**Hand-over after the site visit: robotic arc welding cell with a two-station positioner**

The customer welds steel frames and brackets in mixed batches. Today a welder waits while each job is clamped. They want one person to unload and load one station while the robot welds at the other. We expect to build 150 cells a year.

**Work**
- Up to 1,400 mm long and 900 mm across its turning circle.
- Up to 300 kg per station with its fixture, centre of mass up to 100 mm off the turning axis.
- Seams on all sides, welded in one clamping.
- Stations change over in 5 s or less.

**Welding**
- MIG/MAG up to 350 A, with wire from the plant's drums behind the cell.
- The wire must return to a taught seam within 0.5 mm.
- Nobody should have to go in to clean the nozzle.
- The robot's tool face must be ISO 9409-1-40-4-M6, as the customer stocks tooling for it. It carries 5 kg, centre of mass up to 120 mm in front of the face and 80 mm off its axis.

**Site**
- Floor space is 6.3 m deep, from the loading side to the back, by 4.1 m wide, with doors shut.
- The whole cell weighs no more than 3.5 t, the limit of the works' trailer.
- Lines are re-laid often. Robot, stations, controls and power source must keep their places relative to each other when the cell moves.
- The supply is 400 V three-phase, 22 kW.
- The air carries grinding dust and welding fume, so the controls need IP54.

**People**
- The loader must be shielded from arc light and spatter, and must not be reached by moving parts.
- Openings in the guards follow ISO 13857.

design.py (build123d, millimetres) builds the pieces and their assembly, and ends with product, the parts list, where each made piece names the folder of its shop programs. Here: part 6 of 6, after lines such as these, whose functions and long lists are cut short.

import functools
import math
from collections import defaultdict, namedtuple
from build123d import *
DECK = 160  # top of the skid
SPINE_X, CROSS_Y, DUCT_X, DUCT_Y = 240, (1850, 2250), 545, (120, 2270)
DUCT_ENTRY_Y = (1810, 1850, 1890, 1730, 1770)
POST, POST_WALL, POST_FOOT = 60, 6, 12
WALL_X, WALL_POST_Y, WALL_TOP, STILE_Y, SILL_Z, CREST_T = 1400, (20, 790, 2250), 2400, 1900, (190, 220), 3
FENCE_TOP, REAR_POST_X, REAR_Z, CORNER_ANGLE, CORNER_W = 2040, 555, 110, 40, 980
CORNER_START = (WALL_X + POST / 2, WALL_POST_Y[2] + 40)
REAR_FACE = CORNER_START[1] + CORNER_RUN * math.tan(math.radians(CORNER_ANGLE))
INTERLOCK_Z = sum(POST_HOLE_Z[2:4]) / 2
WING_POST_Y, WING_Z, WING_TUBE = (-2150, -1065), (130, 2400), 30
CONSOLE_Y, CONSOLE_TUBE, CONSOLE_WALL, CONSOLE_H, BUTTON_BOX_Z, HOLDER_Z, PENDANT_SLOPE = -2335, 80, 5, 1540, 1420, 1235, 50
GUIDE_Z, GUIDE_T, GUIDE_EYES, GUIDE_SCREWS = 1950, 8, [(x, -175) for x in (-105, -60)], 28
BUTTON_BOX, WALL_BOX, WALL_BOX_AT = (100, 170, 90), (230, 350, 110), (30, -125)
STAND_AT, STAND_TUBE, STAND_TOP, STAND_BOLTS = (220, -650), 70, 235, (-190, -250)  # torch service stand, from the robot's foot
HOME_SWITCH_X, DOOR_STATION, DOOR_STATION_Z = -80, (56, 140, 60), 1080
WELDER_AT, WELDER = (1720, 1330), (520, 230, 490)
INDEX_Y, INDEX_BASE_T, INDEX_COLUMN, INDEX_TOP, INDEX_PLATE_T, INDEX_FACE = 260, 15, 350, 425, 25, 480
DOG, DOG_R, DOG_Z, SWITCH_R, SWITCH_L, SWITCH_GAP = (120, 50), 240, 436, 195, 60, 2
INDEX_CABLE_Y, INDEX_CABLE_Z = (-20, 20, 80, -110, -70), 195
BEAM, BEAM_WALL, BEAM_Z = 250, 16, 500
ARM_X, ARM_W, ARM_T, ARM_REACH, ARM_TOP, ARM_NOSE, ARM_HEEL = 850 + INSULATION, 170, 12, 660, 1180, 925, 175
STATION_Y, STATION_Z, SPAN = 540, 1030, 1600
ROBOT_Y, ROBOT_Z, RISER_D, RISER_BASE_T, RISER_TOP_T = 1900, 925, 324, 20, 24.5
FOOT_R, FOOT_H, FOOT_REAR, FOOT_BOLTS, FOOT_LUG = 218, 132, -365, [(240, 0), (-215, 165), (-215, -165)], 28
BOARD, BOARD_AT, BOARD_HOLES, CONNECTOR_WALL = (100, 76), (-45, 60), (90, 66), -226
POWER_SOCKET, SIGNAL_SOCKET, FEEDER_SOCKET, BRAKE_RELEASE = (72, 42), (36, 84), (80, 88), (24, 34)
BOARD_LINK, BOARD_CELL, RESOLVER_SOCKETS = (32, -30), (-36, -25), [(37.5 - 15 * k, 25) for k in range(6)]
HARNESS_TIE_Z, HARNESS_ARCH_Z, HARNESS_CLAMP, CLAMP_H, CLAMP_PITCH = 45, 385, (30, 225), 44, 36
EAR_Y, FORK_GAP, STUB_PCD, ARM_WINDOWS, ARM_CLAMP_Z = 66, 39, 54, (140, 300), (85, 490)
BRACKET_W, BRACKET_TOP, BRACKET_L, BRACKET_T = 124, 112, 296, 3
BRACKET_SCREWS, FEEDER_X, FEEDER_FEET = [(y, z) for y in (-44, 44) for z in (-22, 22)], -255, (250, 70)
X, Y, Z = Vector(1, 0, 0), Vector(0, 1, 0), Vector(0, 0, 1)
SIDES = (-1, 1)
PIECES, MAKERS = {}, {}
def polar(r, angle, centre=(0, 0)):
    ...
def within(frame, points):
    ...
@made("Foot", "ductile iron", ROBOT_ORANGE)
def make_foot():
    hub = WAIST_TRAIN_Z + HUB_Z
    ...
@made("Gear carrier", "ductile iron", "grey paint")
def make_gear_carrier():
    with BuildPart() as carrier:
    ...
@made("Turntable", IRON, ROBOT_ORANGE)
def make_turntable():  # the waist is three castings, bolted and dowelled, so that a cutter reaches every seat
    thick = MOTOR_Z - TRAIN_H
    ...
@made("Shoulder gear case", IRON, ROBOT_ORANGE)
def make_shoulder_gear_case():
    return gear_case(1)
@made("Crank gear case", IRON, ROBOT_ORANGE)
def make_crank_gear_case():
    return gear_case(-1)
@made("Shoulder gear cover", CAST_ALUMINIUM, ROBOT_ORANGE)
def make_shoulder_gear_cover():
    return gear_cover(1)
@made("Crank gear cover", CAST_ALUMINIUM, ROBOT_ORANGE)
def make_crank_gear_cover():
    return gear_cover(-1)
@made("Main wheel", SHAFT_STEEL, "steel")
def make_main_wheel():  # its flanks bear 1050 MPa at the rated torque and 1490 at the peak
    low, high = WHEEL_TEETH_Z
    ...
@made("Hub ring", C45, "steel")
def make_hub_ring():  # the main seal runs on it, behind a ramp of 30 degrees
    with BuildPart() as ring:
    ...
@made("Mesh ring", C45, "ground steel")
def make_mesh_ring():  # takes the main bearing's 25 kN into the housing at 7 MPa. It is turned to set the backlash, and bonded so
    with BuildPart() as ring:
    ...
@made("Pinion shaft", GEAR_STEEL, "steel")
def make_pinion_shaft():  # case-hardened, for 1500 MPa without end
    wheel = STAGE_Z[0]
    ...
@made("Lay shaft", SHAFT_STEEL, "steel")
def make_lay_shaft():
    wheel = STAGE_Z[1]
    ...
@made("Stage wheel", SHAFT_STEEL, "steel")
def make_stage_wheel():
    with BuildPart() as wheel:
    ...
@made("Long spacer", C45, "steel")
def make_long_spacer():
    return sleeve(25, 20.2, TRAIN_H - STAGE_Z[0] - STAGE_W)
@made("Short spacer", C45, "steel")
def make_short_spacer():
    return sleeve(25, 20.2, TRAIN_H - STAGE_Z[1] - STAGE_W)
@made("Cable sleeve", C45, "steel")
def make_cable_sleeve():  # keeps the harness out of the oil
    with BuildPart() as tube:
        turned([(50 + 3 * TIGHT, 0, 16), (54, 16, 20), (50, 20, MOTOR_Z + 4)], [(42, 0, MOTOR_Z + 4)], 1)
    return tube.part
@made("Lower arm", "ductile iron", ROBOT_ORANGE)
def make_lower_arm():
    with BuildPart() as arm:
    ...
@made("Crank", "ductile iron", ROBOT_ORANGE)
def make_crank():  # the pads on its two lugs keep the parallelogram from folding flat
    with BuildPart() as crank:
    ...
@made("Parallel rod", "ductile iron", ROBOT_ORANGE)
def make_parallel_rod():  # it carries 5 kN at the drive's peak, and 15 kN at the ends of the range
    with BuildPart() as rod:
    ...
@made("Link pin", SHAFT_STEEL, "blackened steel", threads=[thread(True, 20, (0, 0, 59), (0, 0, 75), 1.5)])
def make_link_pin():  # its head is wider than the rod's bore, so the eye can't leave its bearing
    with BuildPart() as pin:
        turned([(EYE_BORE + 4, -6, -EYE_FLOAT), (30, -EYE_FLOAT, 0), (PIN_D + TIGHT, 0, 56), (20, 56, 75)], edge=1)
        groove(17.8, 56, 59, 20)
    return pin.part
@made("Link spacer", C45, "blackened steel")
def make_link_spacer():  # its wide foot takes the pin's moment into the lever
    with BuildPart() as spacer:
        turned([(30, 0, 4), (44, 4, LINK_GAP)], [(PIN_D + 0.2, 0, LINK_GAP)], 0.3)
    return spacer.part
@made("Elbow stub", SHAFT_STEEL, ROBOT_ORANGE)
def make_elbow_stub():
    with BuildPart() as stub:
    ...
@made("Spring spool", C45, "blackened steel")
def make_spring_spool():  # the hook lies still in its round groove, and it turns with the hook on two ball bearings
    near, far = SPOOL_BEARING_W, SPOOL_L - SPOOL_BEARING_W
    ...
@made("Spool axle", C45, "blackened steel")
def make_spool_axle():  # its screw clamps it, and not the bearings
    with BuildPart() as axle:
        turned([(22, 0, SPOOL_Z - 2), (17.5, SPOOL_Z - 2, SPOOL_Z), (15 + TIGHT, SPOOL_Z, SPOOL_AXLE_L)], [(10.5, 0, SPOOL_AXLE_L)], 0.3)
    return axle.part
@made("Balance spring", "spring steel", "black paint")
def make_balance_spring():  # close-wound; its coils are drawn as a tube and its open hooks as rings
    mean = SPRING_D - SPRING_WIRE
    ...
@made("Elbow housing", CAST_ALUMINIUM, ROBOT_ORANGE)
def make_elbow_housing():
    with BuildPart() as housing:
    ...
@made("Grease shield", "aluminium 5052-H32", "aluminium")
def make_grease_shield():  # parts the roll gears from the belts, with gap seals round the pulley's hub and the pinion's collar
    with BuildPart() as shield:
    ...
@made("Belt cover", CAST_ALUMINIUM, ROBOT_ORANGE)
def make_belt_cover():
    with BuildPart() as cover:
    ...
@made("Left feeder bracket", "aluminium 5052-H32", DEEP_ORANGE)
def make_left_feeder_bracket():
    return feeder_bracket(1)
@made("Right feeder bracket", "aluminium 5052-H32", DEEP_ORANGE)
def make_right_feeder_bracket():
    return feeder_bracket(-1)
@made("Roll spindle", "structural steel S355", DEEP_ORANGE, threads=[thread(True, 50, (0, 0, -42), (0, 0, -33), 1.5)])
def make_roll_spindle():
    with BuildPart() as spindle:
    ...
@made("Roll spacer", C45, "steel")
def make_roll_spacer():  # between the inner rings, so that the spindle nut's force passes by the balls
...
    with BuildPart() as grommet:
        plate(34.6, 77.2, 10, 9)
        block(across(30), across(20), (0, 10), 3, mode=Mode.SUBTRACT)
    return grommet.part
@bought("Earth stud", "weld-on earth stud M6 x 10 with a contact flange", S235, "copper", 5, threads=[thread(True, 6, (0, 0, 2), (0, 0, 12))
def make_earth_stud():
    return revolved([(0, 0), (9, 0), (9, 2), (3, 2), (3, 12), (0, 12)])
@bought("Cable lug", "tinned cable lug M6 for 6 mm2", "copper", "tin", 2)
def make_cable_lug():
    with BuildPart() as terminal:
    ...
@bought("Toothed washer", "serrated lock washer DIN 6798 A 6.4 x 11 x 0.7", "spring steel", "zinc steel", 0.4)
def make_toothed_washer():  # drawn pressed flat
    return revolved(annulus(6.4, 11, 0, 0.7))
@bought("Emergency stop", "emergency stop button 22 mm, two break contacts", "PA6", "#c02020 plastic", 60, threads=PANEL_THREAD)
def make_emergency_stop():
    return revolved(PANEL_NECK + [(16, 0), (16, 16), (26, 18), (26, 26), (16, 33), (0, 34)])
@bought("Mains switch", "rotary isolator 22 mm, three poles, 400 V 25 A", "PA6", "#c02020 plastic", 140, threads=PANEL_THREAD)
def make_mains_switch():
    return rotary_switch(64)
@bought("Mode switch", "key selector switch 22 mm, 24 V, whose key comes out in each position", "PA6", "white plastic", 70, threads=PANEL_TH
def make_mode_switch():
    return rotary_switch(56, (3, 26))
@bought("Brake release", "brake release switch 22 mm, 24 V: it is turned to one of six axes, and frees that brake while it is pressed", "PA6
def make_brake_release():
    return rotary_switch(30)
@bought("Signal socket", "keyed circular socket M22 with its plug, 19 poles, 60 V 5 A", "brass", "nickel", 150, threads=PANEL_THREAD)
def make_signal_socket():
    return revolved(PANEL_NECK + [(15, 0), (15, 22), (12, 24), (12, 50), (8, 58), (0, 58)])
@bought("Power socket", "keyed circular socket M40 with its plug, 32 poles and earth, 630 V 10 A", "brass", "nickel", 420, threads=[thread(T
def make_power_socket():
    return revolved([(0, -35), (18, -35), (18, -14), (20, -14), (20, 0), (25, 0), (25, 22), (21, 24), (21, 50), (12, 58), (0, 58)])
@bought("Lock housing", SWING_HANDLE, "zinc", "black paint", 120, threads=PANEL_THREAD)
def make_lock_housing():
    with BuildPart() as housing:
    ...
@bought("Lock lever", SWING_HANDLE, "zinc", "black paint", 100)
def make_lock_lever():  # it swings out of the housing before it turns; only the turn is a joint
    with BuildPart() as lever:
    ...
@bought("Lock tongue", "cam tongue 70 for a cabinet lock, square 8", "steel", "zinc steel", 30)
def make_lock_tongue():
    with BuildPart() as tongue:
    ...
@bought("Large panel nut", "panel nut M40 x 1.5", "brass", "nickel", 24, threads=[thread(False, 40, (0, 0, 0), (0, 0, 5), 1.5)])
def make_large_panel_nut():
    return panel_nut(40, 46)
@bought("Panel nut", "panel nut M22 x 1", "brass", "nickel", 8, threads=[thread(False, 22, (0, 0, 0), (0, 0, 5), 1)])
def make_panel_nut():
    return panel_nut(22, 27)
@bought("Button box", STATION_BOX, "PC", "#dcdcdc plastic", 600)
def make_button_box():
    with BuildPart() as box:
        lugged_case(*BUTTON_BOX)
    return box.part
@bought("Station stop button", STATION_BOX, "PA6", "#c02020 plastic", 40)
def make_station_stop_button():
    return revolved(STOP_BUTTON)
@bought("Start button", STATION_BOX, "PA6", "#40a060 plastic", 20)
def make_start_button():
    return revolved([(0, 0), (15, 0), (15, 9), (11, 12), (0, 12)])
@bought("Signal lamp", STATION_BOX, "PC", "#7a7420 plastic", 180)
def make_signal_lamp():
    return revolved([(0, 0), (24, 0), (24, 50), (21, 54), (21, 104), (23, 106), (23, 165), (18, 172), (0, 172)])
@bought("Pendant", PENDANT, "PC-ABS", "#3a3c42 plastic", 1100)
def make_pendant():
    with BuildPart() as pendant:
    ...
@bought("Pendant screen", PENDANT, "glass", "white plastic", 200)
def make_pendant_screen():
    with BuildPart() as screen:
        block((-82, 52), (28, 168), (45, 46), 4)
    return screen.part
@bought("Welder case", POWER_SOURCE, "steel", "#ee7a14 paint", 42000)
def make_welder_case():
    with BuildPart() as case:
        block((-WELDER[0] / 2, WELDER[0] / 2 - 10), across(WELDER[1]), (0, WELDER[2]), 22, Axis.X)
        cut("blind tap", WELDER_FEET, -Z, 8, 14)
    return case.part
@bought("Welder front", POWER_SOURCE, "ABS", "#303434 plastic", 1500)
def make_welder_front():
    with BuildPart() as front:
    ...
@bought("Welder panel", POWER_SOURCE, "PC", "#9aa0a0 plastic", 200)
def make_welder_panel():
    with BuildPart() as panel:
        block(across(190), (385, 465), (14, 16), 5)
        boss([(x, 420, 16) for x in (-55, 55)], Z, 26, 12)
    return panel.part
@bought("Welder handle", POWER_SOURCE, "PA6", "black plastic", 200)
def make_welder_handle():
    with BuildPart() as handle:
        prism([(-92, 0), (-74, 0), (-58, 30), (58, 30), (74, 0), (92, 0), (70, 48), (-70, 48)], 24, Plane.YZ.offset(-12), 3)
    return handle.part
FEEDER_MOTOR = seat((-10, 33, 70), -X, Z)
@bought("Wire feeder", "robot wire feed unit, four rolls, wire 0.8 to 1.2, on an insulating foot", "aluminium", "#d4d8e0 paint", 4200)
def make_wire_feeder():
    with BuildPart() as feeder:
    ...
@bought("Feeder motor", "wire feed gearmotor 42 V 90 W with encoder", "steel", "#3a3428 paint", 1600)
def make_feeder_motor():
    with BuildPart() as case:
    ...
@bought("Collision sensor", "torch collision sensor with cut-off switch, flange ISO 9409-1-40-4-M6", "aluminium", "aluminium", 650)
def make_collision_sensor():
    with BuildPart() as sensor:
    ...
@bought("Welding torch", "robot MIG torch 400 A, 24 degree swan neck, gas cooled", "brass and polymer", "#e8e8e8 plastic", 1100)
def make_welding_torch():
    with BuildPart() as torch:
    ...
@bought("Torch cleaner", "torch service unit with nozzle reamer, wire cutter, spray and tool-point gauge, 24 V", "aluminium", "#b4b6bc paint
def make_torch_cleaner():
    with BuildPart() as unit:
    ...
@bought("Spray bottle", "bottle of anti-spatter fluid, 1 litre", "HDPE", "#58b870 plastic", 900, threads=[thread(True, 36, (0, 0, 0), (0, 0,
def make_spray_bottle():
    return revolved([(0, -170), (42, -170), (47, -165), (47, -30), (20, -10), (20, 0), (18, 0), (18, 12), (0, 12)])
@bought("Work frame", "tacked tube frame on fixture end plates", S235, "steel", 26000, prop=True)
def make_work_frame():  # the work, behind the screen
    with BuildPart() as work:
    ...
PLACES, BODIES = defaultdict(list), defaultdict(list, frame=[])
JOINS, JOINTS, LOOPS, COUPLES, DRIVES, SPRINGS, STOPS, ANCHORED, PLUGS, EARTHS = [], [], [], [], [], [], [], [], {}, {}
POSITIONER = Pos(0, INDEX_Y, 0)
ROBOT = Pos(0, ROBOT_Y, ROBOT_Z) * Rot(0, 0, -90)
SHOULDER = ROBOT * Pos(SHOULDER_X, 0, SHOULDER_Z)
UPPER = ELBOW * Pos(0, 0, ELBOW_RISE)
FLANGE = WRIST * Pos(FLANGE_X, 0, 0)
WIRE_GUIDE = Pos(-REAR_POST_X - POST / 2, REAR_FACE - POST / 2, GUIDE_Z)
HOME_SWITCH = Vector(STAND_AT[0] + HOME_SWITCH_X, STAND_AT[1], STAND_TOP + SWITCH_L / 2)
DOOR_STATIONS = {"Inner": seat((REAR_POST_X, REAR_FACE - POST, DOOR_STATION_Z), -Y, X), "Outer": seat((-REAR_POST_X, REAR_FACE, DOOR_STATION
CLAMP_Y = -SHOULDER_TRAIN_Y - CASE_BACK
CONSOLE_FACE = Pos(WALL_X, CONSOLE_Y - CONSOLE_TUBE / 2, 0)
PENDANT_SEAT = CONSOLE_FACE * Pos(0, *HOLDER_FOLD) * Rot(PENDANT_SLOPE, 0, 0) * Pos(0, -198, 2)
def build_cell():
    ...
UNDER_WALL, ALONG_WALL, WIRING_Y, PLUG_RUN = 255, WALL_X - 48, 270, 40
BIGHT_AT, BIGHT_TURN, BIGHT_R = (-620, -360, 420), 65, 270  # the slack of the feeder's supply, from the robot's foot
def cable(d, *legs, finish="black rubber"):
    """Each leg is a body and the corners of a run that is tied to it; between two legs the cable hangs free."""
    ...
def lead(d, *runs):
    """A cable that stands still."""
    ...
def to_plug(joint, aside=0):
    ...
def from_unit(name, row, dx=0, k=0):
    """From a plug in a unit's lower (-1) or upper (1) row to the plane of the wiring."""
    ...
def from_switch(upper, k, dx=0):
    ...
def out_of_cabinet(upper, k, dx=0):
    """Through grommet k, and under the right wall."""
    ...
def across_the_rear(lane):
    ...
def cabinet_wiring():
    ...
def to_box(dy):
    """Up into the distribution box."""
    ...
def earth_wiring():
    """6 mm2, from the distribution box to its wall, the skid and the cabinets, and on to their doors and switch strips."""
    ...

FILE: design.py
def cell_wiring():
    low, post_y, welder_x = UNDER_WALL - 25, REAR_FACE - POST - 12, WELDER_AT[0] - WELDER[0] / 2

    def to_welder(dy):
        return [(x, WELDER_AT[1] + dy, UNDER_WALL) for x in (ALONG_WALL - 30 + dy / 2, welder_x)]

    def along_wing(side, lane, y):
        return [(side * (ALONG_WALL - 10 * lane), *p) for p in ((1600, low), (-60, low), (-160, WING_Z[0] + 15), (y, WING_Z[0] + 15))]

    def up_the_console(x, z):
        return within(CONSOLE_FACE, [(x, 20, WING_Z[0] + 60), (x, 20, z)])
    leads = [lead(12, from_switch(0, 0, -4), out_of_cabinet(0, 0), across_the_rear(0), to_box(60)), lead(12, to_welder(0)[::-1], across_the_rear(1), to_box(20)),
             lead(6, from_unit("Main computer", -1, 20), out_of_cabinet(1, 1, 4), to_welder(60)),
             lead(5, from_unit("Safety unit", 1, -20), out_of_cabinet(1, 5, -5), across_the_rear(7), to_box(90)),  # the welder's contactors
             lead(8, from_unit("Safety unit", 1, 100), out_of_cabinet(1, 0), along_wing(1, 2, CONSOLE_Y + 60), up_the_console(-46, HOLDER_Z - 90), within(PENDANT_SEAT, [(-140, 150, 22), (-100, 150, 22)])),
             lead(6, from_unit("Safety unit", 1, -90), out_of_cabinet(1, 1, -4), along_wing(1, 1, CONSOLE_Y + 60), up_the_console(-54, BUTTON_BOX_Z - 115), within(CONSOLE_FACE, [(-35, -45, BUTTON_BOX_Z - z) for z in (115, BUTTON_BOX[1] / 2)])),
             lead(5, from_unit("Safety unit", 1, 0), out_of_cabinet(1, 3), across_the_rear(2), [(-ALONG_WALL, CORNER_START[1], low), (-REAR_POST_X, post_y, low), (-REAR_POST_X, post_y, INTERLOCK_Z - 115)]),
             lead(6, from_unit("Safety unit", 1, 80), out_of_cabinet(1, 4, -7), across_the_rear(3)[:1], within(ROBOT, [(-320, STAND_AT[1], low - ROBOT_Z), *((STAND_AT[0] - 40, STAND_AT[1], z) for z in (low - ROBOT_Z, STAND_TOP - 60)), *((STAND_AT[0] - x, STAND_AT[1] + 80, STAND_TOP - 20) for x in (80, 40))]))]
    for dy in (0, 40):  # from the isolator's two breakers, under the wall
        (x, y, _), (_, _, z) = to_box(dy)
        leads.append(lead(12, [(x - 120, y, z), (x - 120, y, UNDER_WALL), (x, y, UNDER_WALL), (x, y, z)]))
    under_station = {word: within(place, [(0, y, 30) for y in (low - DOOR_STATION_Z, -DOOR_STATION[1] / 2)]) for word, place in DOOR_STATIONS.items()}
    past_post = [(-ALONG_WALL + 12, CORNER_START[1], low + 8), *((-REAR_POST_X - 45, y, low + 8) for y in (post_y - 45, REAR_FACE + 30))]
    leads += [lead(5, from_unit("Safety unit", 1, -75), out_of_cabinet(1, 0, -8), across_the_rear(8)[:1], under_station["Inner"]),
              lead(5, from_unit("Safety unit", 1, 10), out_of_cabinet(1, 0, 8), across_the_rear(3), past_post, under_station["Outer"]),
              lead(4, from_unit("Position monitor", 1, -30), out_of_cabinet(1, 5), across_the_rear(9)[:1],
                   within(ROBOT, [(x, HOME_SWITCH.Y, low + 8 - ROBOT_Z) for x in (-215, HOME_SWITCH.X)] + [HOME_SWITCH - Z * SWITCH_L]))]
    for s in SIDES:
        foot = [(s * (WALL_X - POST / 2 - 16), WING_POST_Y[0] + y, z) for y, z in ((60, 115), (0, 115), (0, 150))]
        leads.append(lead(5, from_unit("Safety unit", 1, 10 * s - 50), out_of_cabinet(1, 2, 4 * s), across_the_rear(4) * (s < 0), along_wing(s, 0, WING_POST_Y[0] + 150), foot))
    to_foot = [(17, from_unit("Main drive unit", -1, 120) + out_of_cabinet(0, 4), Vector(POWER_SOCKET)),
               (10, from_unit("Axis computer", 1, 0) + out_of_cabinet(1, 4, 3), Vector(SIGNAL_SOCKET) + X * 3),
               (5, from_unit("Safety unit", 1, 20) + out_of_cabinet(1, 5, 5), Vector(SIGNAL_SOCKET) - X * 5),  # collision sensor
               (8, to_welder(30)[::-1], Vector(FEEDER_SOCKET))]  # the feeder's motor, encoder and gas valve
    for lane, (d, start, (x, z, _)) in enumerate(to_foot):
        y, drop = CROSS_Y[1] + 15 * lane, FOOT_REAR - 120 - 15 * lane
        leads.append(lead(d, start, [(ALONG_WALL - 180, y, low)], within(ROBOT, [(ROBOT_Y - y, 150, low - ROBOT_Z), (drop, -x, low - ROBOT_Z), (drop, -x, z), (FOOT_REAR - 61, -x, z)])))

    # Welding current with gas, and the wire in its conduit, hang in a bight from the wire guide's eyes to the feeder: 2.5 m of each, where the furthest pose takes 2.1.
    # The bight is tied to nothing. It is drawn with the lower arm, which lifts it about as the feeder's pull does
    feeder, (wire_eye, cable_eye) = UPPER * Pos(FEEDER_X, 0, BRACKET_TOP), within(WIRE_GUIDE, GUIDE_EYES)
    climb = [(-ALONG_WALL, CORNER_START[1], low), *((cable_eye.X, cable_eye.Y + 120, z) for z in (low, GUIDE_Z))]
    for d, start, eye, aside, z in ((16, to_welder(-60)[::-1] + across_the_rear(5) + climb, cable_eye, 0, 70), (10, [wire_eye + Y * 10], wire_eye, 30, 130)):
        bight = within(ROBOT * Pos(*BIGHT_AT) * Rot(0, 0, BIGHT_TURN) * Pos(0, aside) * Rot(90, 0, 0), [polar(BIGHT_R, angle) for angle in range(180, 361, 20)])
        leads.append(cable(d, ("frame", start + [eye - Y * 30]), ("lower arm", bight), ("upper arm", within(feeder, [(x, -35, z) for x in (-170, -140)]))))
    leads.append(cable(5, ("upper arm", within(feeder * FEEDER_MOTOR, [(31, 0, 90), (70, 0, 90), (70, 0, 0)]))))
    torch = ("flange", within(FLANGE * TORCH_SEAT, [Z * -110, Z * -130]))
    arch = ("upper arm", within(UPPER, [(282, 0, 416), (262, 0, 426)]))  # the hose stands in this arch by its own stiffness, and is tied to nothing there
    leads += [cable(20, torch, arch, ("upper arm", within(feeder, [(x, 0, 110) for x in (190, 175)]))), cable(24, torch, arch, finish="white rubber")]  # the torch hose and its spatter sleeve
    leads.append(cable(4, ("flange", within(FLANGE, [(40, -38, 0), (40, -60, 0), (40, -50, 110), (0, -20, 145)])), ("upper arm", [p - X * 16 for p in arch[1]]), ("upper arm", within(feeder, [(x, -40, 110) for x in (190, 140)]))))
    return leads


def positioner_wiring():
    duct_z, beam_z, arm_x = DECK + POST / 2, BEAM_Z + BEAM / 2, -ARM_X - 125

    def through_duct(y_in, lane):
        y = INDEX_Y + INDEX_CABLE_Y[lane]
        return [(ALONG_WALL - 200, y_in, duct_z), (DUCT_X, y_in, duct_z), (DUCT_X, y, duct_z), (DUCT_X - 80, y, duct_z), (INDEX_COLUMN / 2 + 40, y, INDEX_CABLE_Z)]

    def through_index(d, start, lane, x, y, end, lift=0):
        """The cables are laid untwisted at half the swing, and take 90 degrees each way in 350 mm."""
        rise = within(POSITIONER, [(x, INDEX_CABLE_Y[lane], INDEX_CABLE_Z + lift), (x, y, INDEX_CABLE_Z + 80), (x, y, INDEX_CABLE_Z + 100)])
        return cable(d, ("frame", start + rise), ("turning frame", within(POSITIONER, [(x, y, beam_z + 20), (x, y, beam_z + 85 + x), (-400, y, beam_z + 85 + x), (-600, y, beam_z + x), (-ARM_X - 60, y, beam_z + x)]) + end))
    # Power and brake cores leave by the axis contactors; only the resolvers' leads end on the drives.
    starts = [from_unit("Axis contactor", -1, 0, k) + out_of_cabinet(0, k + 1) + through_duct(y, k) for k, y in enumerate(DUCT_ENTRY_Y[:3])]
    resolvers = [from_unit("Axis drive unit", -1, 17, k) + out_of_cabinet(0, k + 1, 8) + within(Pos(0, 0, 8), through_duct(y, k)) for k, y in enumerate(DUCT_ENTRY_Y[:3])]
    leads = [lead(d, start, within(POSITIONER, [(INDEX_COLUMN / 2 - 30, INDEX_CABLE_Y[2], INDEX_CABLE_Z + aside)]), to_plug("index", aside)) for d, start, aside in ((9, starts[2], 0), (5, resolvers[2], 8))]
    for k, (s, name) in enumerate(zip(SIDES, ("station a", "station b"))):
        plug = to_plug(name)
        beside = within(POSITIONER, [(arm_x, s * 200, beam_z + 120), (arm_x, s * (STATION_Y - 72), STATION_Z - 90), (arm_x, s * (STATION_Y - 72), STATION_Z + 10), (plug[0].X, s * (STATION_Y - 72), STATION_Z + 10), (plug[0].X, s * (STATION_Y - 72), plug[0].Z)])
        leads.append(through_index(9, starts[k], k, 14, 7 * s, beside + plug))
        leads.append(through_index(5, resolvers[k], k, 7, 17 * s, within(Pos(0, 8 * s, 8), beside) + to_plug(name, 8), 8))
        start = [(x, WELDER_AT[1] + 90 * s, UNDER_WALL + 20) for x in (WELDER_AT[0] - WELDER[0] / 2, ALONG_WALL - 80)] + through_duct(DUCT_ENTRY_Y[3 + k], 3 + k)
        leads.append(through_index(16, start, 3 + k, -6, 9 * s, within(POSITIONER, [(arm_x, s * 150, beam_z + 120), *((x, *COLLECTORS[k]) for x in (arm_x, -ARM_X - 75))])))  # welding return, 70 mm2
        switch = within(POSITIONER, [(SWITCH_R + 30, 215, UNDER_WALL), (s * SWITCH_R, 215, UNDER_WALL)] * (s < 0) + [(s * SWITCH_R, 0, z) for z in (UNDER_WALL, DOG_Z - SWITCH_GAP - SWITCH_L)])
        leads.append(lead(5, from_unit("Safety unit", 1, 50 + 10 * s), out_of_cabinet(1, 3, 7 * s), through_duct(DUCT_ENTRY_Y[2], 2)[:-1], switch))
    return leads


def robot_harness():
    """From the foot's sockets and the measuring board, under the oil bath, up the cable sleeve and through the lower arm."""
    def on(body, frame, points):
        return body, within(frame, points)

    def harness(d, start, y, z, joint, end):
        x = 8 - z
        legs = [on("frame", ROBOT, [(FOOT_REAR + 30, *start), (FOOT_REAR + 55, *start), (-278, y, 20 + z), (-248, y, z), (x, y, z), (x, y, HARNESS_TIE_Z)])]
        # From the foot to the clamp 570 mm of torsion cable take the waist's turn, at 300 degrees a metre. They stand in the arch by their own stiffness, and are tied to nothing there
        held = Vector(x + HARNESS_CLAMP[0], CLAMP_Y + CLAMP_H / 2 - y, 172 + x)
        arch = [(x, y, HARNESS_ARCH_Z - 45), (x, y, HARNESS_ARCH_Z + y), (held.X, held.Y, HARNESS_ARCH_Z + y), held, (-x - 45, held.Y, held.Z)]
        if joint in ("waist", "shoulder", "elbow"):
            detour = {"waist": [(-70, -70, 215)], "shoulder": [(-55, -260, 190)], "elbow": [(-55, 50, 190), (-55, 260, 190)]}[joint]
            return cable(d, *legs, ("waist", within(ROBOT, arch + [Vector(p) + X * d for p in detour]) + end))
        lower, upper = (s - x for s in ARM_WINDOWS)
        legs += [on("waist", ROBOT, arch + [(-x - 45, held.Y, 225), (x - 50, y, 330), (x - 50, y, 360)]), on("lower arm", SHOULDER, [(-50, y, lower), (x + 5, y, lower), (x + 5, y, upper), (-50, y, upper)])]
        detour = {"roll": [(-150, -45, -60), (-260, -10, -55)], "feeder": [(-130, -85, -60), (-130, -105, 170)]}.get(joint, [(-60, y - 110, -90), (60, y - 200, -70)])
        return cable(d, *legs, ("upper arm", within(UPPER, [(x - 100, y - 52, -150), (x - 100, y - 52, -110)] + detour) + end))

    def in_foot(d, start, end, depth):
        return lead(d, within(ROBOT, [(FOOT_REAR + x, *p) for x, p in ((30, start), (60, start), (60, end), (depth, end))]))

    def to_feeder(z):
        return within(UPPER, [(-130, y, BRACKET_TOP + z) for y in (-105, -65)])
    power, signal, feeder, release = ((-x, z) for x, z in (POWER_SOCKET, SIGNAL_SOCKET, FEEDER_SOCKET, BRAKE_RELEASE))
    link, *resolvers = ((-BOARD_AT[0] - x, BOARD_AT[1] - y) for x, y in [BOARD_LINK, *RESOLVER_SOCKETS])
    leads = [in_foot(6, signal, link, 22), in_foot(6, power, release, 30),
             harness(5, feeder, 11, 14, "feeder", to_feeder(100)), harness(3, signal, 6.6, 13.5, "feeder", to_feeder(85))]  # the last is the collision sensor's
    for k, joint in enumerate(("shoulder", "waist", "elbow", "twist", "bend", "roll")):
        leads.append(harness(6, power, 6.5 * (k % 3) - 11.5, 4 + 7.5 * (k // 3), joint, to_plug(joint, -3)))  # motor and brake
        leads.append(harness(3, resolvers[k], 7 + 3.5 * (k // 3), 2.5 + 3.5 * (k % 3), joint, to_plug(joint, 4)))  # resolver
    return leads

def copies(piece):
    part = MAKERS[piece]()
    return [Part(part.wrapped.Moved(place.wrapped)) for place in PLACES[piece]]


def arm_pose(*angles):
    return dict(zip(("waist", "shoulder", "elbow", "roll", "bend", "twist"), angles))


if __name__ == "__main__":
    order = build_cell()
    assembly = Compound(children=[
        *copies("Front bottom flange"),  # Front bottom flange
        *copies("Levelling lug"),  # Levelling lug
        *copies("Front web"),  # Front web
        *copies("Extension web"),  # Extension web
        *copies("Front top flange"),  # Front top flange
        *copies("Side flange"),  # Side flange
        *copies("Side web"),  # Side web
        *copies("Web stiffener"),  # Web stiffener
        *copies("Spine"),  # Spine
        *copies("Rear cross beam"),  # Rear cross beam
        *copies("Middle cross beam"),  # Middle cross beam
        *copies("Cable duct"),  # Cable duct
        *copies("Plinth rail"),  # Plinth rail
        *copies("Welder shelf"),  # Welder shelf
        *copies("Earth stud"),  # Earth stud
        *copies("Cable lug"),  # Cable lug
        *copies("Toothed washer"),  # Toothed washer
        *copies("Nut M6"),  # Nut M6
        *copies("Kick bar leg"),  # Kick bar leg
        *copies("Kick bar"),  # Kick bar
        *copies("Kick sheet"),  # Kick sheet
        *copies("Grommet"),  # Grommet
        *copies("Levelling screw"),  # Levelling screw
        *copies("Levelling washer"),  # Levelling washer
        *copies("Nut M20"),  # Nut M20
        *copies("Long levelling screw"),  # Long levelling screw
        *copies("Riser base"),  # Riser base
        *copies("Riser column"),  # Riser column
        *copies("Riser gusset"),  # Riser gusset
        *copies("Riser top"),  # Riser top
        *copies("Cap screw M12x30"),  # Cap screw M12x30
        *copies("Index base"),  # Index base
        *copies("Index column"),  # Index column
        *copies("Index top"),  # Index top
        *copies("Buffer block"),  # Buffer block
        *copies("Index buffer"),  # Index buffer
        *copies("Cable bush"),  # Cable bush
        *copies("Station switch"),  # Station switch
        *copies("Thin nut M12x1"),  # Thin nut M12x1
        *copies("Index reducer case"),  # Index reducer case
        *copies("Index reducer output"),  # Index reducer output
        *copies("Index reducer input"),  # Index reducer input
        *copies("Positioner motor stator"),  # Positioner motor stator
        *copies("Positioner motor brake"),  # Positioner motor brake
        *copies("Positioner motor resolver"),  # Positioner motor resolver
        *copies("Positioner motor rotor"),  # Positioner motor rotor
        *copies("Cap screw M8x25"),  # Cap screw M8x25
        *copies("Cap screw M10x40"),  # Cap screw M10x40
        *copies("Frame beam"),  # Frame beam
        *copies("Beam pad"),  # Beam pad
        *copies("Index dog"),  # Index dog
        *copies("Head inner plate"),  # Head inner plate
        *copies("Headstock ring"),  # Headstock ring
        *copies("Arm skirt"),  # Arm skirt
        *copies("Arm top"),  # Arm top
        *copies("Head outer plate"),  # Head outer plate
        *copies("Tail inner plate"),  # Tail inner plate
        *copies("Tail guard"),  # Tail guard
        *copies("Tail outer plate"),  # Tail outer plate
        *copies("Beam grommet"),  # Beam grommet
        *copies("Cap screw M12x50"),  # Cap screw M12x50
        *copies("Hole plug"),  # Hole plug
        *copies("Station reducer case"),  # Station reducer case
        *copies("Station reducer output"),  # Station reducer output
        *copies("Station reducer input"),  # Station reducer input
        *copies("Cap screw M8x30"),  # Cap screw M8x30
        *copies("Current collector"),  # Current collector
        *copies("Button screw M6x12"),  # Button screw M6x12
        *copies("Insulating disc"),  # Insulating disc
        *copies("Faceplate"),  # Faceplate
        *copies("Insulating bush"),  # Insulating bush
        *copies("Washer M10"),  # Washer M10
        *copies("Cap screw M10x30"),  # Cap screw M10x30
        *copies("Hood pillar"),  # Hood pillar
        *copies("Motor hood"),  # Motor hood
        *copies("Hood vent"),  # Hood vent
        *copies("Tail bearing housing"),  # Tail bearing housing
        *copies("Tail bearing insert"),  # Tail bearing insert
        *copies("Tail plate"),  # Tail plate
        *copies("Tail spindle"),  # Tail spindle
        *copies("Set screw M6x8"),  # Set screw M6x8
        *copies("Screen rail"),  # Screen rail
        *copies("Screen upright"),  # Screen upright
        *copies("Screen top rail"),  # Screen top rail
        *copies("Cap screw M10x20"),  # Cap screw M10x20
        *copies("Screen header"),  # Screen header
        *copies("Button screw M5x12"),  # Button screw M5x12
        *copies("Nut M5"),  # Nut M5
        *copies("Screen sheet"),  # Screen sheet
        *copies("Screen apron"),  # Screen apron
        *copies("Screen flap"),  # Screen flap
        *copies("Work frame"),  # Work frame
        *copies("Cap screw M12x25"),  # Cap screw M12x25
        *copies("Foot"),  # Foot
        *copies("Cap screw M16x50"),  # Cap screw M16x50
        *copies("Diamond pin 6"),  # Diamond pin 6
        *copies("Diamond pin 4"),  # Diamond pin 4
        *copies("End buffer"),  # End buffer
        *copies("Oil plug"),  # Oil plug
        *copies("Connector plate"),  # Connector plate
        *copies("Power socket"),  # Power socket
        *copies("Large panel nut"),  # Large panel nut
        *copies("Signal socket"),  # Signal socket
        *copies("Panel nut"),  # Panel nut
        *copies("Brake release"),  # Brake release
        *copies("Board pillar"),  # Board pillar
        *copies("Button screw M3x8"),  # Button screw M3x8
        *copies("Measuring board"),  # Measuring board
        *copies("Face seal"),  # Face seal
        *copies("Gear carrier"),  # Gear carrier
        *copies("Shaft seal 110"),  # Shaft seal 110
        *copies("Hub ring"),  # Hub ring
        *copies("Mesh ring"),  # Mesh ring
        *copies("Main bearing outer ring"),  # Main bearing outer ring
        *copies("Main bearing inner ring"),  # Main bearing inner ring
        *copies("Outer ring NUP204"),  # Outer ring NUP204
        *copies("Inner ring NUP204"),  # Inner ring NUP204
        *copies("Outer ring 6204"),  # Outer ring 6204
        *copies("Inner ring 6204"),  # Inner ring 6204
        *copies("Main wheel"),  # Main wheel
        *copies("Spring pin"),  # Spring pin
        *copies("Small spring pin"),  # Small spring pin
        *copies("Cap screw M8x75"),  # Cap screw M8x75
        *copies("Pinion shaft"),  # Pinion shaft
        *copies("Key 6"),  # Key 6
        *copies("Stage wheel"),  # Stage wheel
        *copies("Long spacer"),  # Long spacer
        *copies("Lay shaft"),  # Lay shaft
        *copies("Short spacer"),  # Short spacer
        *copies("Cable sleeve"),  # Cable sleeve
        *copies("Dowel 6x20"),  # Dowel 6x20
        *copies("Turntable"),  # Turntable
        *copies("Shoulder gear case"),  # Shoulder gear case
        *copies("Shoulder pad"),  # Shoulder pad
        *copies("Harness clamp"),  # Harness clamp
        *copies("Cap screw M6x55"),  # Cap screw M6x55
        *copies("Crank gear case"),  # Crank gear case
        *copies("Cap screw M12x40"),  # Cap screw M12x40
        *copies("Shaft seal 50"),  # Shaft seal 50
        *copies("Sleeve grommet"),  # Sleeve grommet
        *copies("Main motor stator"),  # Main motor stator
        *copies("Main motor brake"),  # Main motor brake
        *copies("Main motor resolver"),  # Main motor resolver
        *copies("Main motor rotor"),  # Main motor rotor
        *copies("Crank"),  # Crank
        *copies("Crank pad"),  # Crank pad
        *copies("Lower arm"),  # Lower arm
        *copies("Harness grommet"),  # Harness grommet
        *copies("Shoulder gear cover"),  # Shoulder gear cover
        *copies("Cap screw M6x20"),  # Cap screw M6x20
        *copies("Crank gear cover"),  # Crank gear cover
        *copies("Elbow housing"),  # Elbow housing
        *copies("Taper cup"),  # Taper cup
        *copies("Taper cone"),  # Taper cone
        *copies("Shim ring"),  # Shim ring
        *copies("Shaft seal 35"),  # Shaft seal 35
        *copies("Outer ring 61912"),  # Outer ring 61912
        *copies("Inner ring 61912"),  # Inner ring 61912
        *copies("Roll spacer"),  # Roll spacer
        *copies("Shaft seal 65"),  # Shaft seal 65
        *copies("Outer ring 6805"),  # Outer ring 6805
        *copies("Inner ring 6805"),  # Inner ring 6805
        *copies("Roll spindle"),  # Roll spindle
        *copies("Forearm tube"),  # Forearm tube
        *copies("Wrist socket"),  # Wrist socket
        *copies("Roll wheel"),  # Roll wheel
        *copies("Spindle nut"),  # Spindle nut
        *copies("Outer ring 6804"),  # Outer ring 6804
        *copies("Inner ring 6804"),  # Inner ring 6804
        *copies("Grease shield"),  # Grease shield
        *copies("Wrist housing"),  # Wrist housing
        *copies("Bearing cartridge"),  # Bearing cartridge
        *copies("Bend shaft"),  # Bend shaft
        *copies("Large mitre gear"),  # Large mitre gear
        *copies("Thrust bush"),  # Thrust bush
        *copies("Shaft bush"),  # Shaft bush
        *copies("Twist shaft"),  # Twist shaft
        *copies("Small mitre gear"),  # Small mitre gear
        *copies("Cartridge shim"),  # Cartridge shim
        *copies("Countersunk screw M3x8"),  # Countersunk screw M3x8
        *copies("Tilt body"),  # Tilt body
        *copies("Bend pinion"),  # Bend pinion
        *copies("Trunnion spacer"),  # Trunnion spacer
        *copies("Bearing retainer"),  # Bearing retainer
        *copies("Bend wheel"),  # Bend wheel
        *copies("Dowel 4x12"),  # Dowel 4x12
        *copies("Cap screw M4x25"),  # Cap screw M4x25
        *copies("Wrist cover"),  # Wrist cover
        *copies("Twist pinion"),  # Twist pinion
        *copies("Twist spindle"),  # Twist spindle
        *copies("Outer ring 6902"),  # Outer ring 6902
        *copies("Inner ring 6902"),  # Inner ring 6902
        *copies("Bevel pinion"),  # Bevel pinion
        *copies("Twist wheel"),  # Twist wheel
        *copies("Dowel 4x24"),  # Dowel 4x24
        *copies("Flange shaft"),  # Flange shaft
        *copies("Mitre shim"),  # Mitre shim
        *copies("Crown wheel"),  # Crown wheel
        *copies("Outer ring 7004"),  # Outer ring 7004
        *copies("Inner ring 7004"),  # Inner ring 7004
        *copies("Inner flange spacer"),  # Inner flange spacer
        *copies("Outer flange spacer"),  # Outer flange spacer
        *copies("Key 5"),  # Key 5
        *copies("Nose cap"),  # Nose cap
        *copies("Button screw M3x12"),  # Button screw M3x12
        *copies("Shaft seal 25"),  # Shaft seal 25
        *copies("Tool flange"),  # Tool flange
        *copies("End washer"),  # End washer
        *copies("Countersunk screw M5x12"),  # Countersunk screw M5x12
        *copies("Gearhead case"),  # Gearhead case
        *copies("Gearhead output"),  # Gearhead output
        *copies("Gearhead input"),  # Gearhead input
        *copies("Wrist motor stator"),  # Wrist motor stator
        *copies("Wrist motor brake"),  # Wrist motor brake
        *copies("Wrist motor resolver"),  # Wrist motor resolver
        *copies("Wrist motor rotor"),  # Wrist motor rotor
        *copies("Cap screw M5x16"),  # Cap screw M5x16
        *copies("Countersunk screw M5x16"),  # Countersunk screw M5x16
        *copies("Bend pulley"),  # Bend pulley
        *copies("Drive pulley"),  # Drive pulley
        *copies("Long timing belt"),  # Long timing belt
        *copies("Tensioner hub"),  # Tensioner hub
        *copies("Tension roller"),  # Tension roller
        *copies("Cap screw M6x45"),  # Cap screw M6x45
        *copies("Twist pulley"),  # Twist pulley
        *copies("Timing belt"),  # Timing belt
        *copies("Belt cover"),  # Belt cover
        *copies("Roll pinion"),  # Roll pinion
        *copies("Cap screw M5x30"),  # Cap screw M5x30
        *copies("Wire feeder"),  # Wire feeder
        *copies("Feeder motor"),  # Feeder motor
        *copies("Left feeder bracket"),  # Left feeder bracket
        *copies("Right feeder bracket"),  # Right feeder bracket
        *copies("Elbow stub"),  # Elbow stub
        *copies("Spring spool"),  # Spring spool
        *copies("Outer ring 6802"),  # Outer ring 6802
        *copies("Inner ring 6802"),  # Inner ring 6802
        *copies("Spool axle"),  # Spool axle
        *copies("Cap screw M10x50"),  # Cap screw M10x50
        *copies("Balance spring"),  # Balance spring
        *copies("Parallel rod"),  # Parallel rod
        *copies("Outer ring GE25"),  # Outer ring GE25
        *copies("Inner ring GE25"),  # Inner ring GE25
        *copies("Link spacer"),  # Link spacer
        *copies("Link pin"),  # Link pin
        *copies("Washer M20"),  # Washer M20
        *copies("Thin nut M20x1.5"),  # Thin nut M20x1.5
        *copies("Collision sensor"),  # Collision sensor
        *copies("Torch holder"),  # Torch holder
        *copies("Welding torch"),  # Welding torch
        *copies("Stand post"),  # Stand post
        *copies("Stand arm"),  # Stand arm
        *copies("Stand top"),  # Stand top
        *copies("Home switch"),  # Home switch
        *copies("Torch cleaner"),  # Torch cleaner
        *copies("Spray bottle"),  # Spray bottle
        *copies("Cap screw M8x20"),  # Cap screw M8x20
        *copies("Sill"),  # Sill
        *copies("Wall crest"),  # Wall crest
        *copies("Wall skirt"),  # Wall skirt
        *copies("Corner post"),  # Corner post
        *copies("Post foot"),  # Post foot
        *copies("Middle post"),  # Middle post
        *copies("Post cap"),  # Post cap
        *copies("Cap screw M10x25"),  # Cap screw M10x25
        *copies("Short rail"),  # Short rail
        *copies("Short edging"),  # Short edging
        *copies("Long rail"),  # Long rail
        *copies("Long edging"),  # Long edging
        *copies("Front panel"),  # Front panel
        *copies("Window panel"),  # Window panel
        *copies("Middle panel"),  # Middle panel
        *copies("End panel"),  # End panel
        *copies("Red pane"),  # Red pane
        *copies("Washer M6"),  # Washer M6
        *copies("Button screw M6x16"),  # Button screw M6x16
        *copies("Distribution box"),  # Distribution box
        *copies("Supply isolator"),  # Supply isolator
        *copies("Lower pane"),  # Lower pane
        *copies("Upper pane"),  # Upper pane
        *copies("Button screw M6x20"),  # Button screw M6x20
        *copies("Side strap"),  # Side strap
        *copies("Corner panel"),  # Corner panel
        *copies("Rear strap"),  # Rear strap
        *copies("Fence post"),  # Fence post
        *copies("Wire guide"),  # Wire guide
        *copies("Door interlock"),  # Door interlock
        *copies("Button screw M6x30"),  # Button screw M6x30
        *copies("Inner door station"),  # Inner door station
        *copies("Inner stop button"),  # Inner stop button
        *copies("Outer door station"),  # Outer door station
        *copies("Outer stop button"),  # Outer stop button
        *copies("Service door"),  # Service door
        *copies("Door rail"),  # Door rail
        *copies("Door armature"),  # Door armature
        *copies("Door handle"),  # Door handle
        *copies("Gate hinge fixed leaf"),  # Gate hinge fixed leaf
        *copies("Gate hinge moving leaf"),  # Gate hinge moving leaf
        *copies("Drive cabinet shell"),  # Drive cabinet shell
        *copies("Clinch nut M5"),  # Clinch nut M5
        *copies("Drive cabinet front"),  # Drive cabinet front
        *copies("Cabinet floor"),  # Cabinet floor
        *copies("Cabinet deck"),  # Cabinet deck
        *copies("Main drive unit"),  # Main drive unit
        *copies("Button screw M5x8"),  # Button screw M5x8
        *copies("Axis drive unit"),  # Axis drive unit
        *copies("Contactor unit"),  # Contactor unit
        *copies("Axis contactor"),  # Axis contactor
        *copies("Drive switch strip"),  # Drive switch strip
        *copies("Mains switch"),  # Mains switch
        *copies("Emergency stop"),  # Emergency stop
        *copies("Mode switch"),  # Mode switch
        *copies("Connector hood"),  # Connector hood
        *copies("Hood cheek"),  # Hood cheek
        *copies("Heat exchanger"),  # Heat exchanger
        *copies("Stack sleeve"),  # Stack sleeve
        *copies("Transformer"),  # Transformer
        *copies("Button screw M5x10"),  # Button screw M5x10
        *copies("Stack bar"),  # Stack bar
        *copies("Cap screw M8x10"),  # Cap screw M8x10
        *copies("Control cabinet shell"),  # Control cabinet shell
        *copies("Control cabinet front"),  # Control cabinet front
        *copies("Cabinet roof"),  # Cabinet roof
        *copies("Main computer"),  # Main computer
        *copies("Safety unit"),  # Safety unit
        *copies("Axis computer"),  # Axis computer
        *copies("Power supply"),  # Power supply
        *copies("Position monitor"),  # Position monitor
        *copies("Control switch strip"),  # Control switch strip
        *copies("Lifting angle"),  # Lifting angle
        *copies("Cap screw M8x16"),  # Cap screw M8x16
        *copies("Nut M8"),  # Nut M8
        *copies("Drive cabinet door"),  # Drive cabinet door
        *copies("Lock housing"),  # Lock housing
        *copies("Lock lever"),  # Lock lever
        *copies("Lock tongue"),  # Lock tongue
        *copies("Cabinet hinge fixed leaf"),  # Cabinet hinge fixed leaf
        *copies("Cabinet hinge moving leaf"),  # Cabinet hinge moving leaf
        *copies("Drive door gasket"),  # Drive door gasket
        *copies("Control cabinet door"),  # Control cabinet door
        *copies("Control door gasket"),  # Control door gasket
        *copies("Welder case"),  # Welder case
        *copies("Welder front"),  # Welder front
        *copies("Welder panel"),  # Welder panel
        *copies("Welder handle"),  # Welder handle
        *copies("Wing mesh"),  # Wing mesh
        *copies("Wing stile"),  # Wing stile
        *copies("Wing rail"),  # Wing rail
        *copies("Wing skirt"),  # Wing skirt
        *copies("Wing post"),  # Wing post
        *copies("Light curtain"),  # Light curtain
        *copies("Button screw M6x40"),  # Button screw M6x40
        *copies("Console base"),  # Console base
        *copies("Console post"),  # Console post
        *copies("Console cap"),  # Console cap
        *copies("Pendant holder"),  # Pendant holder
        *copies("Button box"),  # Button box
        *copies("Station stop button"),  # Station stop button
        *copies("Start button"),  # Start button
        *copies("Signal lamp"),  # Signal lamp
        *copies("Pendant"),  # Pendant
        *copies("Pendant screen"),  # Pendant screen
    ])

    product = {
        "name": "Robotic arc welding cell with a two-station positioner",
        "yearly": 150,
        "pieces": {name: PIECES[name] for name in PLACES},
        "bodies": BODIES,
        "joins": JOINS,
        "joints": JOINTS,
        "stops": STOPS,
        "loops": LOOPS,
        "couples": COUPLES,
        "springs": SPRINGS,
        "drives": DRIVES,
        "tools": [{"on": "Tool flange-1", "at": tuple(FLANGE.position), "payload_kg": 5}],
        # Rails
        #   400 V three-phase, 63 A: one cable to the supply isolator outside the guard. By way of the distribution box its breakers feed the welder (32 A, through a pair of safety contactors) and the drive cabinet's mains switch (16 A).
        #   400 V, 6 A: transformer, contactor unit, rectifier of the main drive unit; its 560 V DC bus also feeds the three axis drive units.
        #   24 V, 20 A: power supply, behind the control cabinet's switch and ahead of the contactors: computers and position monitor 3.5 A, logic of the four drive units 3 A, nine brakes 4.5 A, heat exchanger 0.8 A, safety circuit and coils 3 A, torch cleaner 1 A.
        #   42 V, 4 A: from the welder by an 8 mm cable, the feeder's own socket on the foot and a 5 mm lead in the harness to the feeder's motor.
        #   400 A welding current: from the welder to feeder and torch, and back through the two current collectors; faceplates and tail bearings are insulated from the frame.
        #   Earth: a lead of its own to the skid, the distribution box's wall and each cabinet, door and switch strip; robot, positioner and welder have a core in their power cables.
        #   The works' mains cable, gas, compressed air and wire drum are left out; gas runs inside the welding cable and the torch hose
        # Drivers and inputs
        #   Motors 1 to 3 (3.2 A, 7 A peak) and 4 to 6 (0.9 A, 2.7 A peak): main drive unit (12 A, 4 A), 17 mm cable, power socket, 6 mm leads.
        #   Index and station motors (4 A, 9 A peak): one axis drive unit each (12 A), 9 mm link into its axis contactor, 9 mm cable out of that to motor and brake.
        #   Each axis drive unit also has a 5 mm lead from its resolver, a 5 mm link to the axis computer and a 4 mm lead from the power supply.
        #   Robot brakes: the contactor unit's brake relay, or one at a time the brake release on the foot, whose 24 V comes from the power supply through the main drive unit and the 17 mm cable, and stays on at a stop. Positioner brakes: each its axis contactor.
        #   Robot resolvers: 3 mm leads to the measuring board, then signal socket and 10 mm cable to the axis computer, looped on to the position monitor. Heat exchanger: power supply, 3 mm lead.
        # Safety unit: each input and output has two channels and a cable that ends on it; links to both computers pass on the pendant's data, the start buttons and every stop
        #   Emergency stops (cabinets, button box, pendant, both door stations), enabling switch, keyed mode switches, door interlock, collision sensor: the drives brake to rest,
        #   and within a second it drops the contactor unit, the three axis contactors, all brakes, the welder's contactors and the torch cleaner's 24 V.
        #   Light curtain: it drops the axis contactors of the index and of the operator's station, and the robot and the far station weld on;
        #   unless a station switch sees the dog, it drops everything. It stays tripped until it is reset at the button box, outside the curtain.
        #   Service door: whoever enters takes the outer station's key along. Once the door was open, automatic running needs the pre-reset inside, from where the robot's whole space is seen,
        #   then within 10 s the door shut, the key turned and the reset outside, and only then a start at the button box.
        #   Position monitor: the index's contactor closes only while all six axes stand within 2 degrees of the pose drawn, where the screen passes the robot by 22 mm;
        #   if an axis leaves it while no station switch sees the dog, everything drops. At each switch-on the torch's nozzle is shown to the home switch, which proves the turn counters.
        #   Walls, panes and door stand within the arm's reach: the monitor drops everything as soon as torch, wrist or feeder come within their braking distance of one.
        #   Its zones also end 600 short of the rear panels and door and, above 2000, 300 short of the side walls.
        "cables": cabinet_wiring() + earth_wiring() + cell_wiring() + positioner_wiring() + robot_harness(),
        "order": order,
        "show": [
            {"move": arm_pose(-12.5, 30.5, 57.3, 11, -16, 11.5), "seconds": 1},
            {"move": arm_pose(0, 29.5, 59.8, 8.5, -22, 13.5), "seconds": 0.7, "steady": True},
            {"move": arm_pose(11.5, 31.4, 60.3, 6.5, -26, 14), "seconds": 0.7, "steady": True},
            {"move": arm_pose(25, 0, 25, 60, 35, -90), "seconds": 0.7},
            {"move": {**arm_pose(0, 0, 0, 0, 0, 0), "station b": 180}, "seconds": 1.1},
            {"move": {"index": 180}, "seconds": 3.2},  # with its ramps the half turn takes about 4 s
        ],
        "carries": [{"on": [f"Faceplate-{k}", f"Tail plate-{k}"], "newtons": 2950} for k in (1, 2)],
        "stands": False,
        "mounted": ANCHORED,  # fence posts and console are anchored; the skid only stands on its levelling screws
        "spec": {"grams": 3000000, "volts": 400, "watts": 22000, "mates": [["Tool flange-1", "PCD 40"]]},
    }
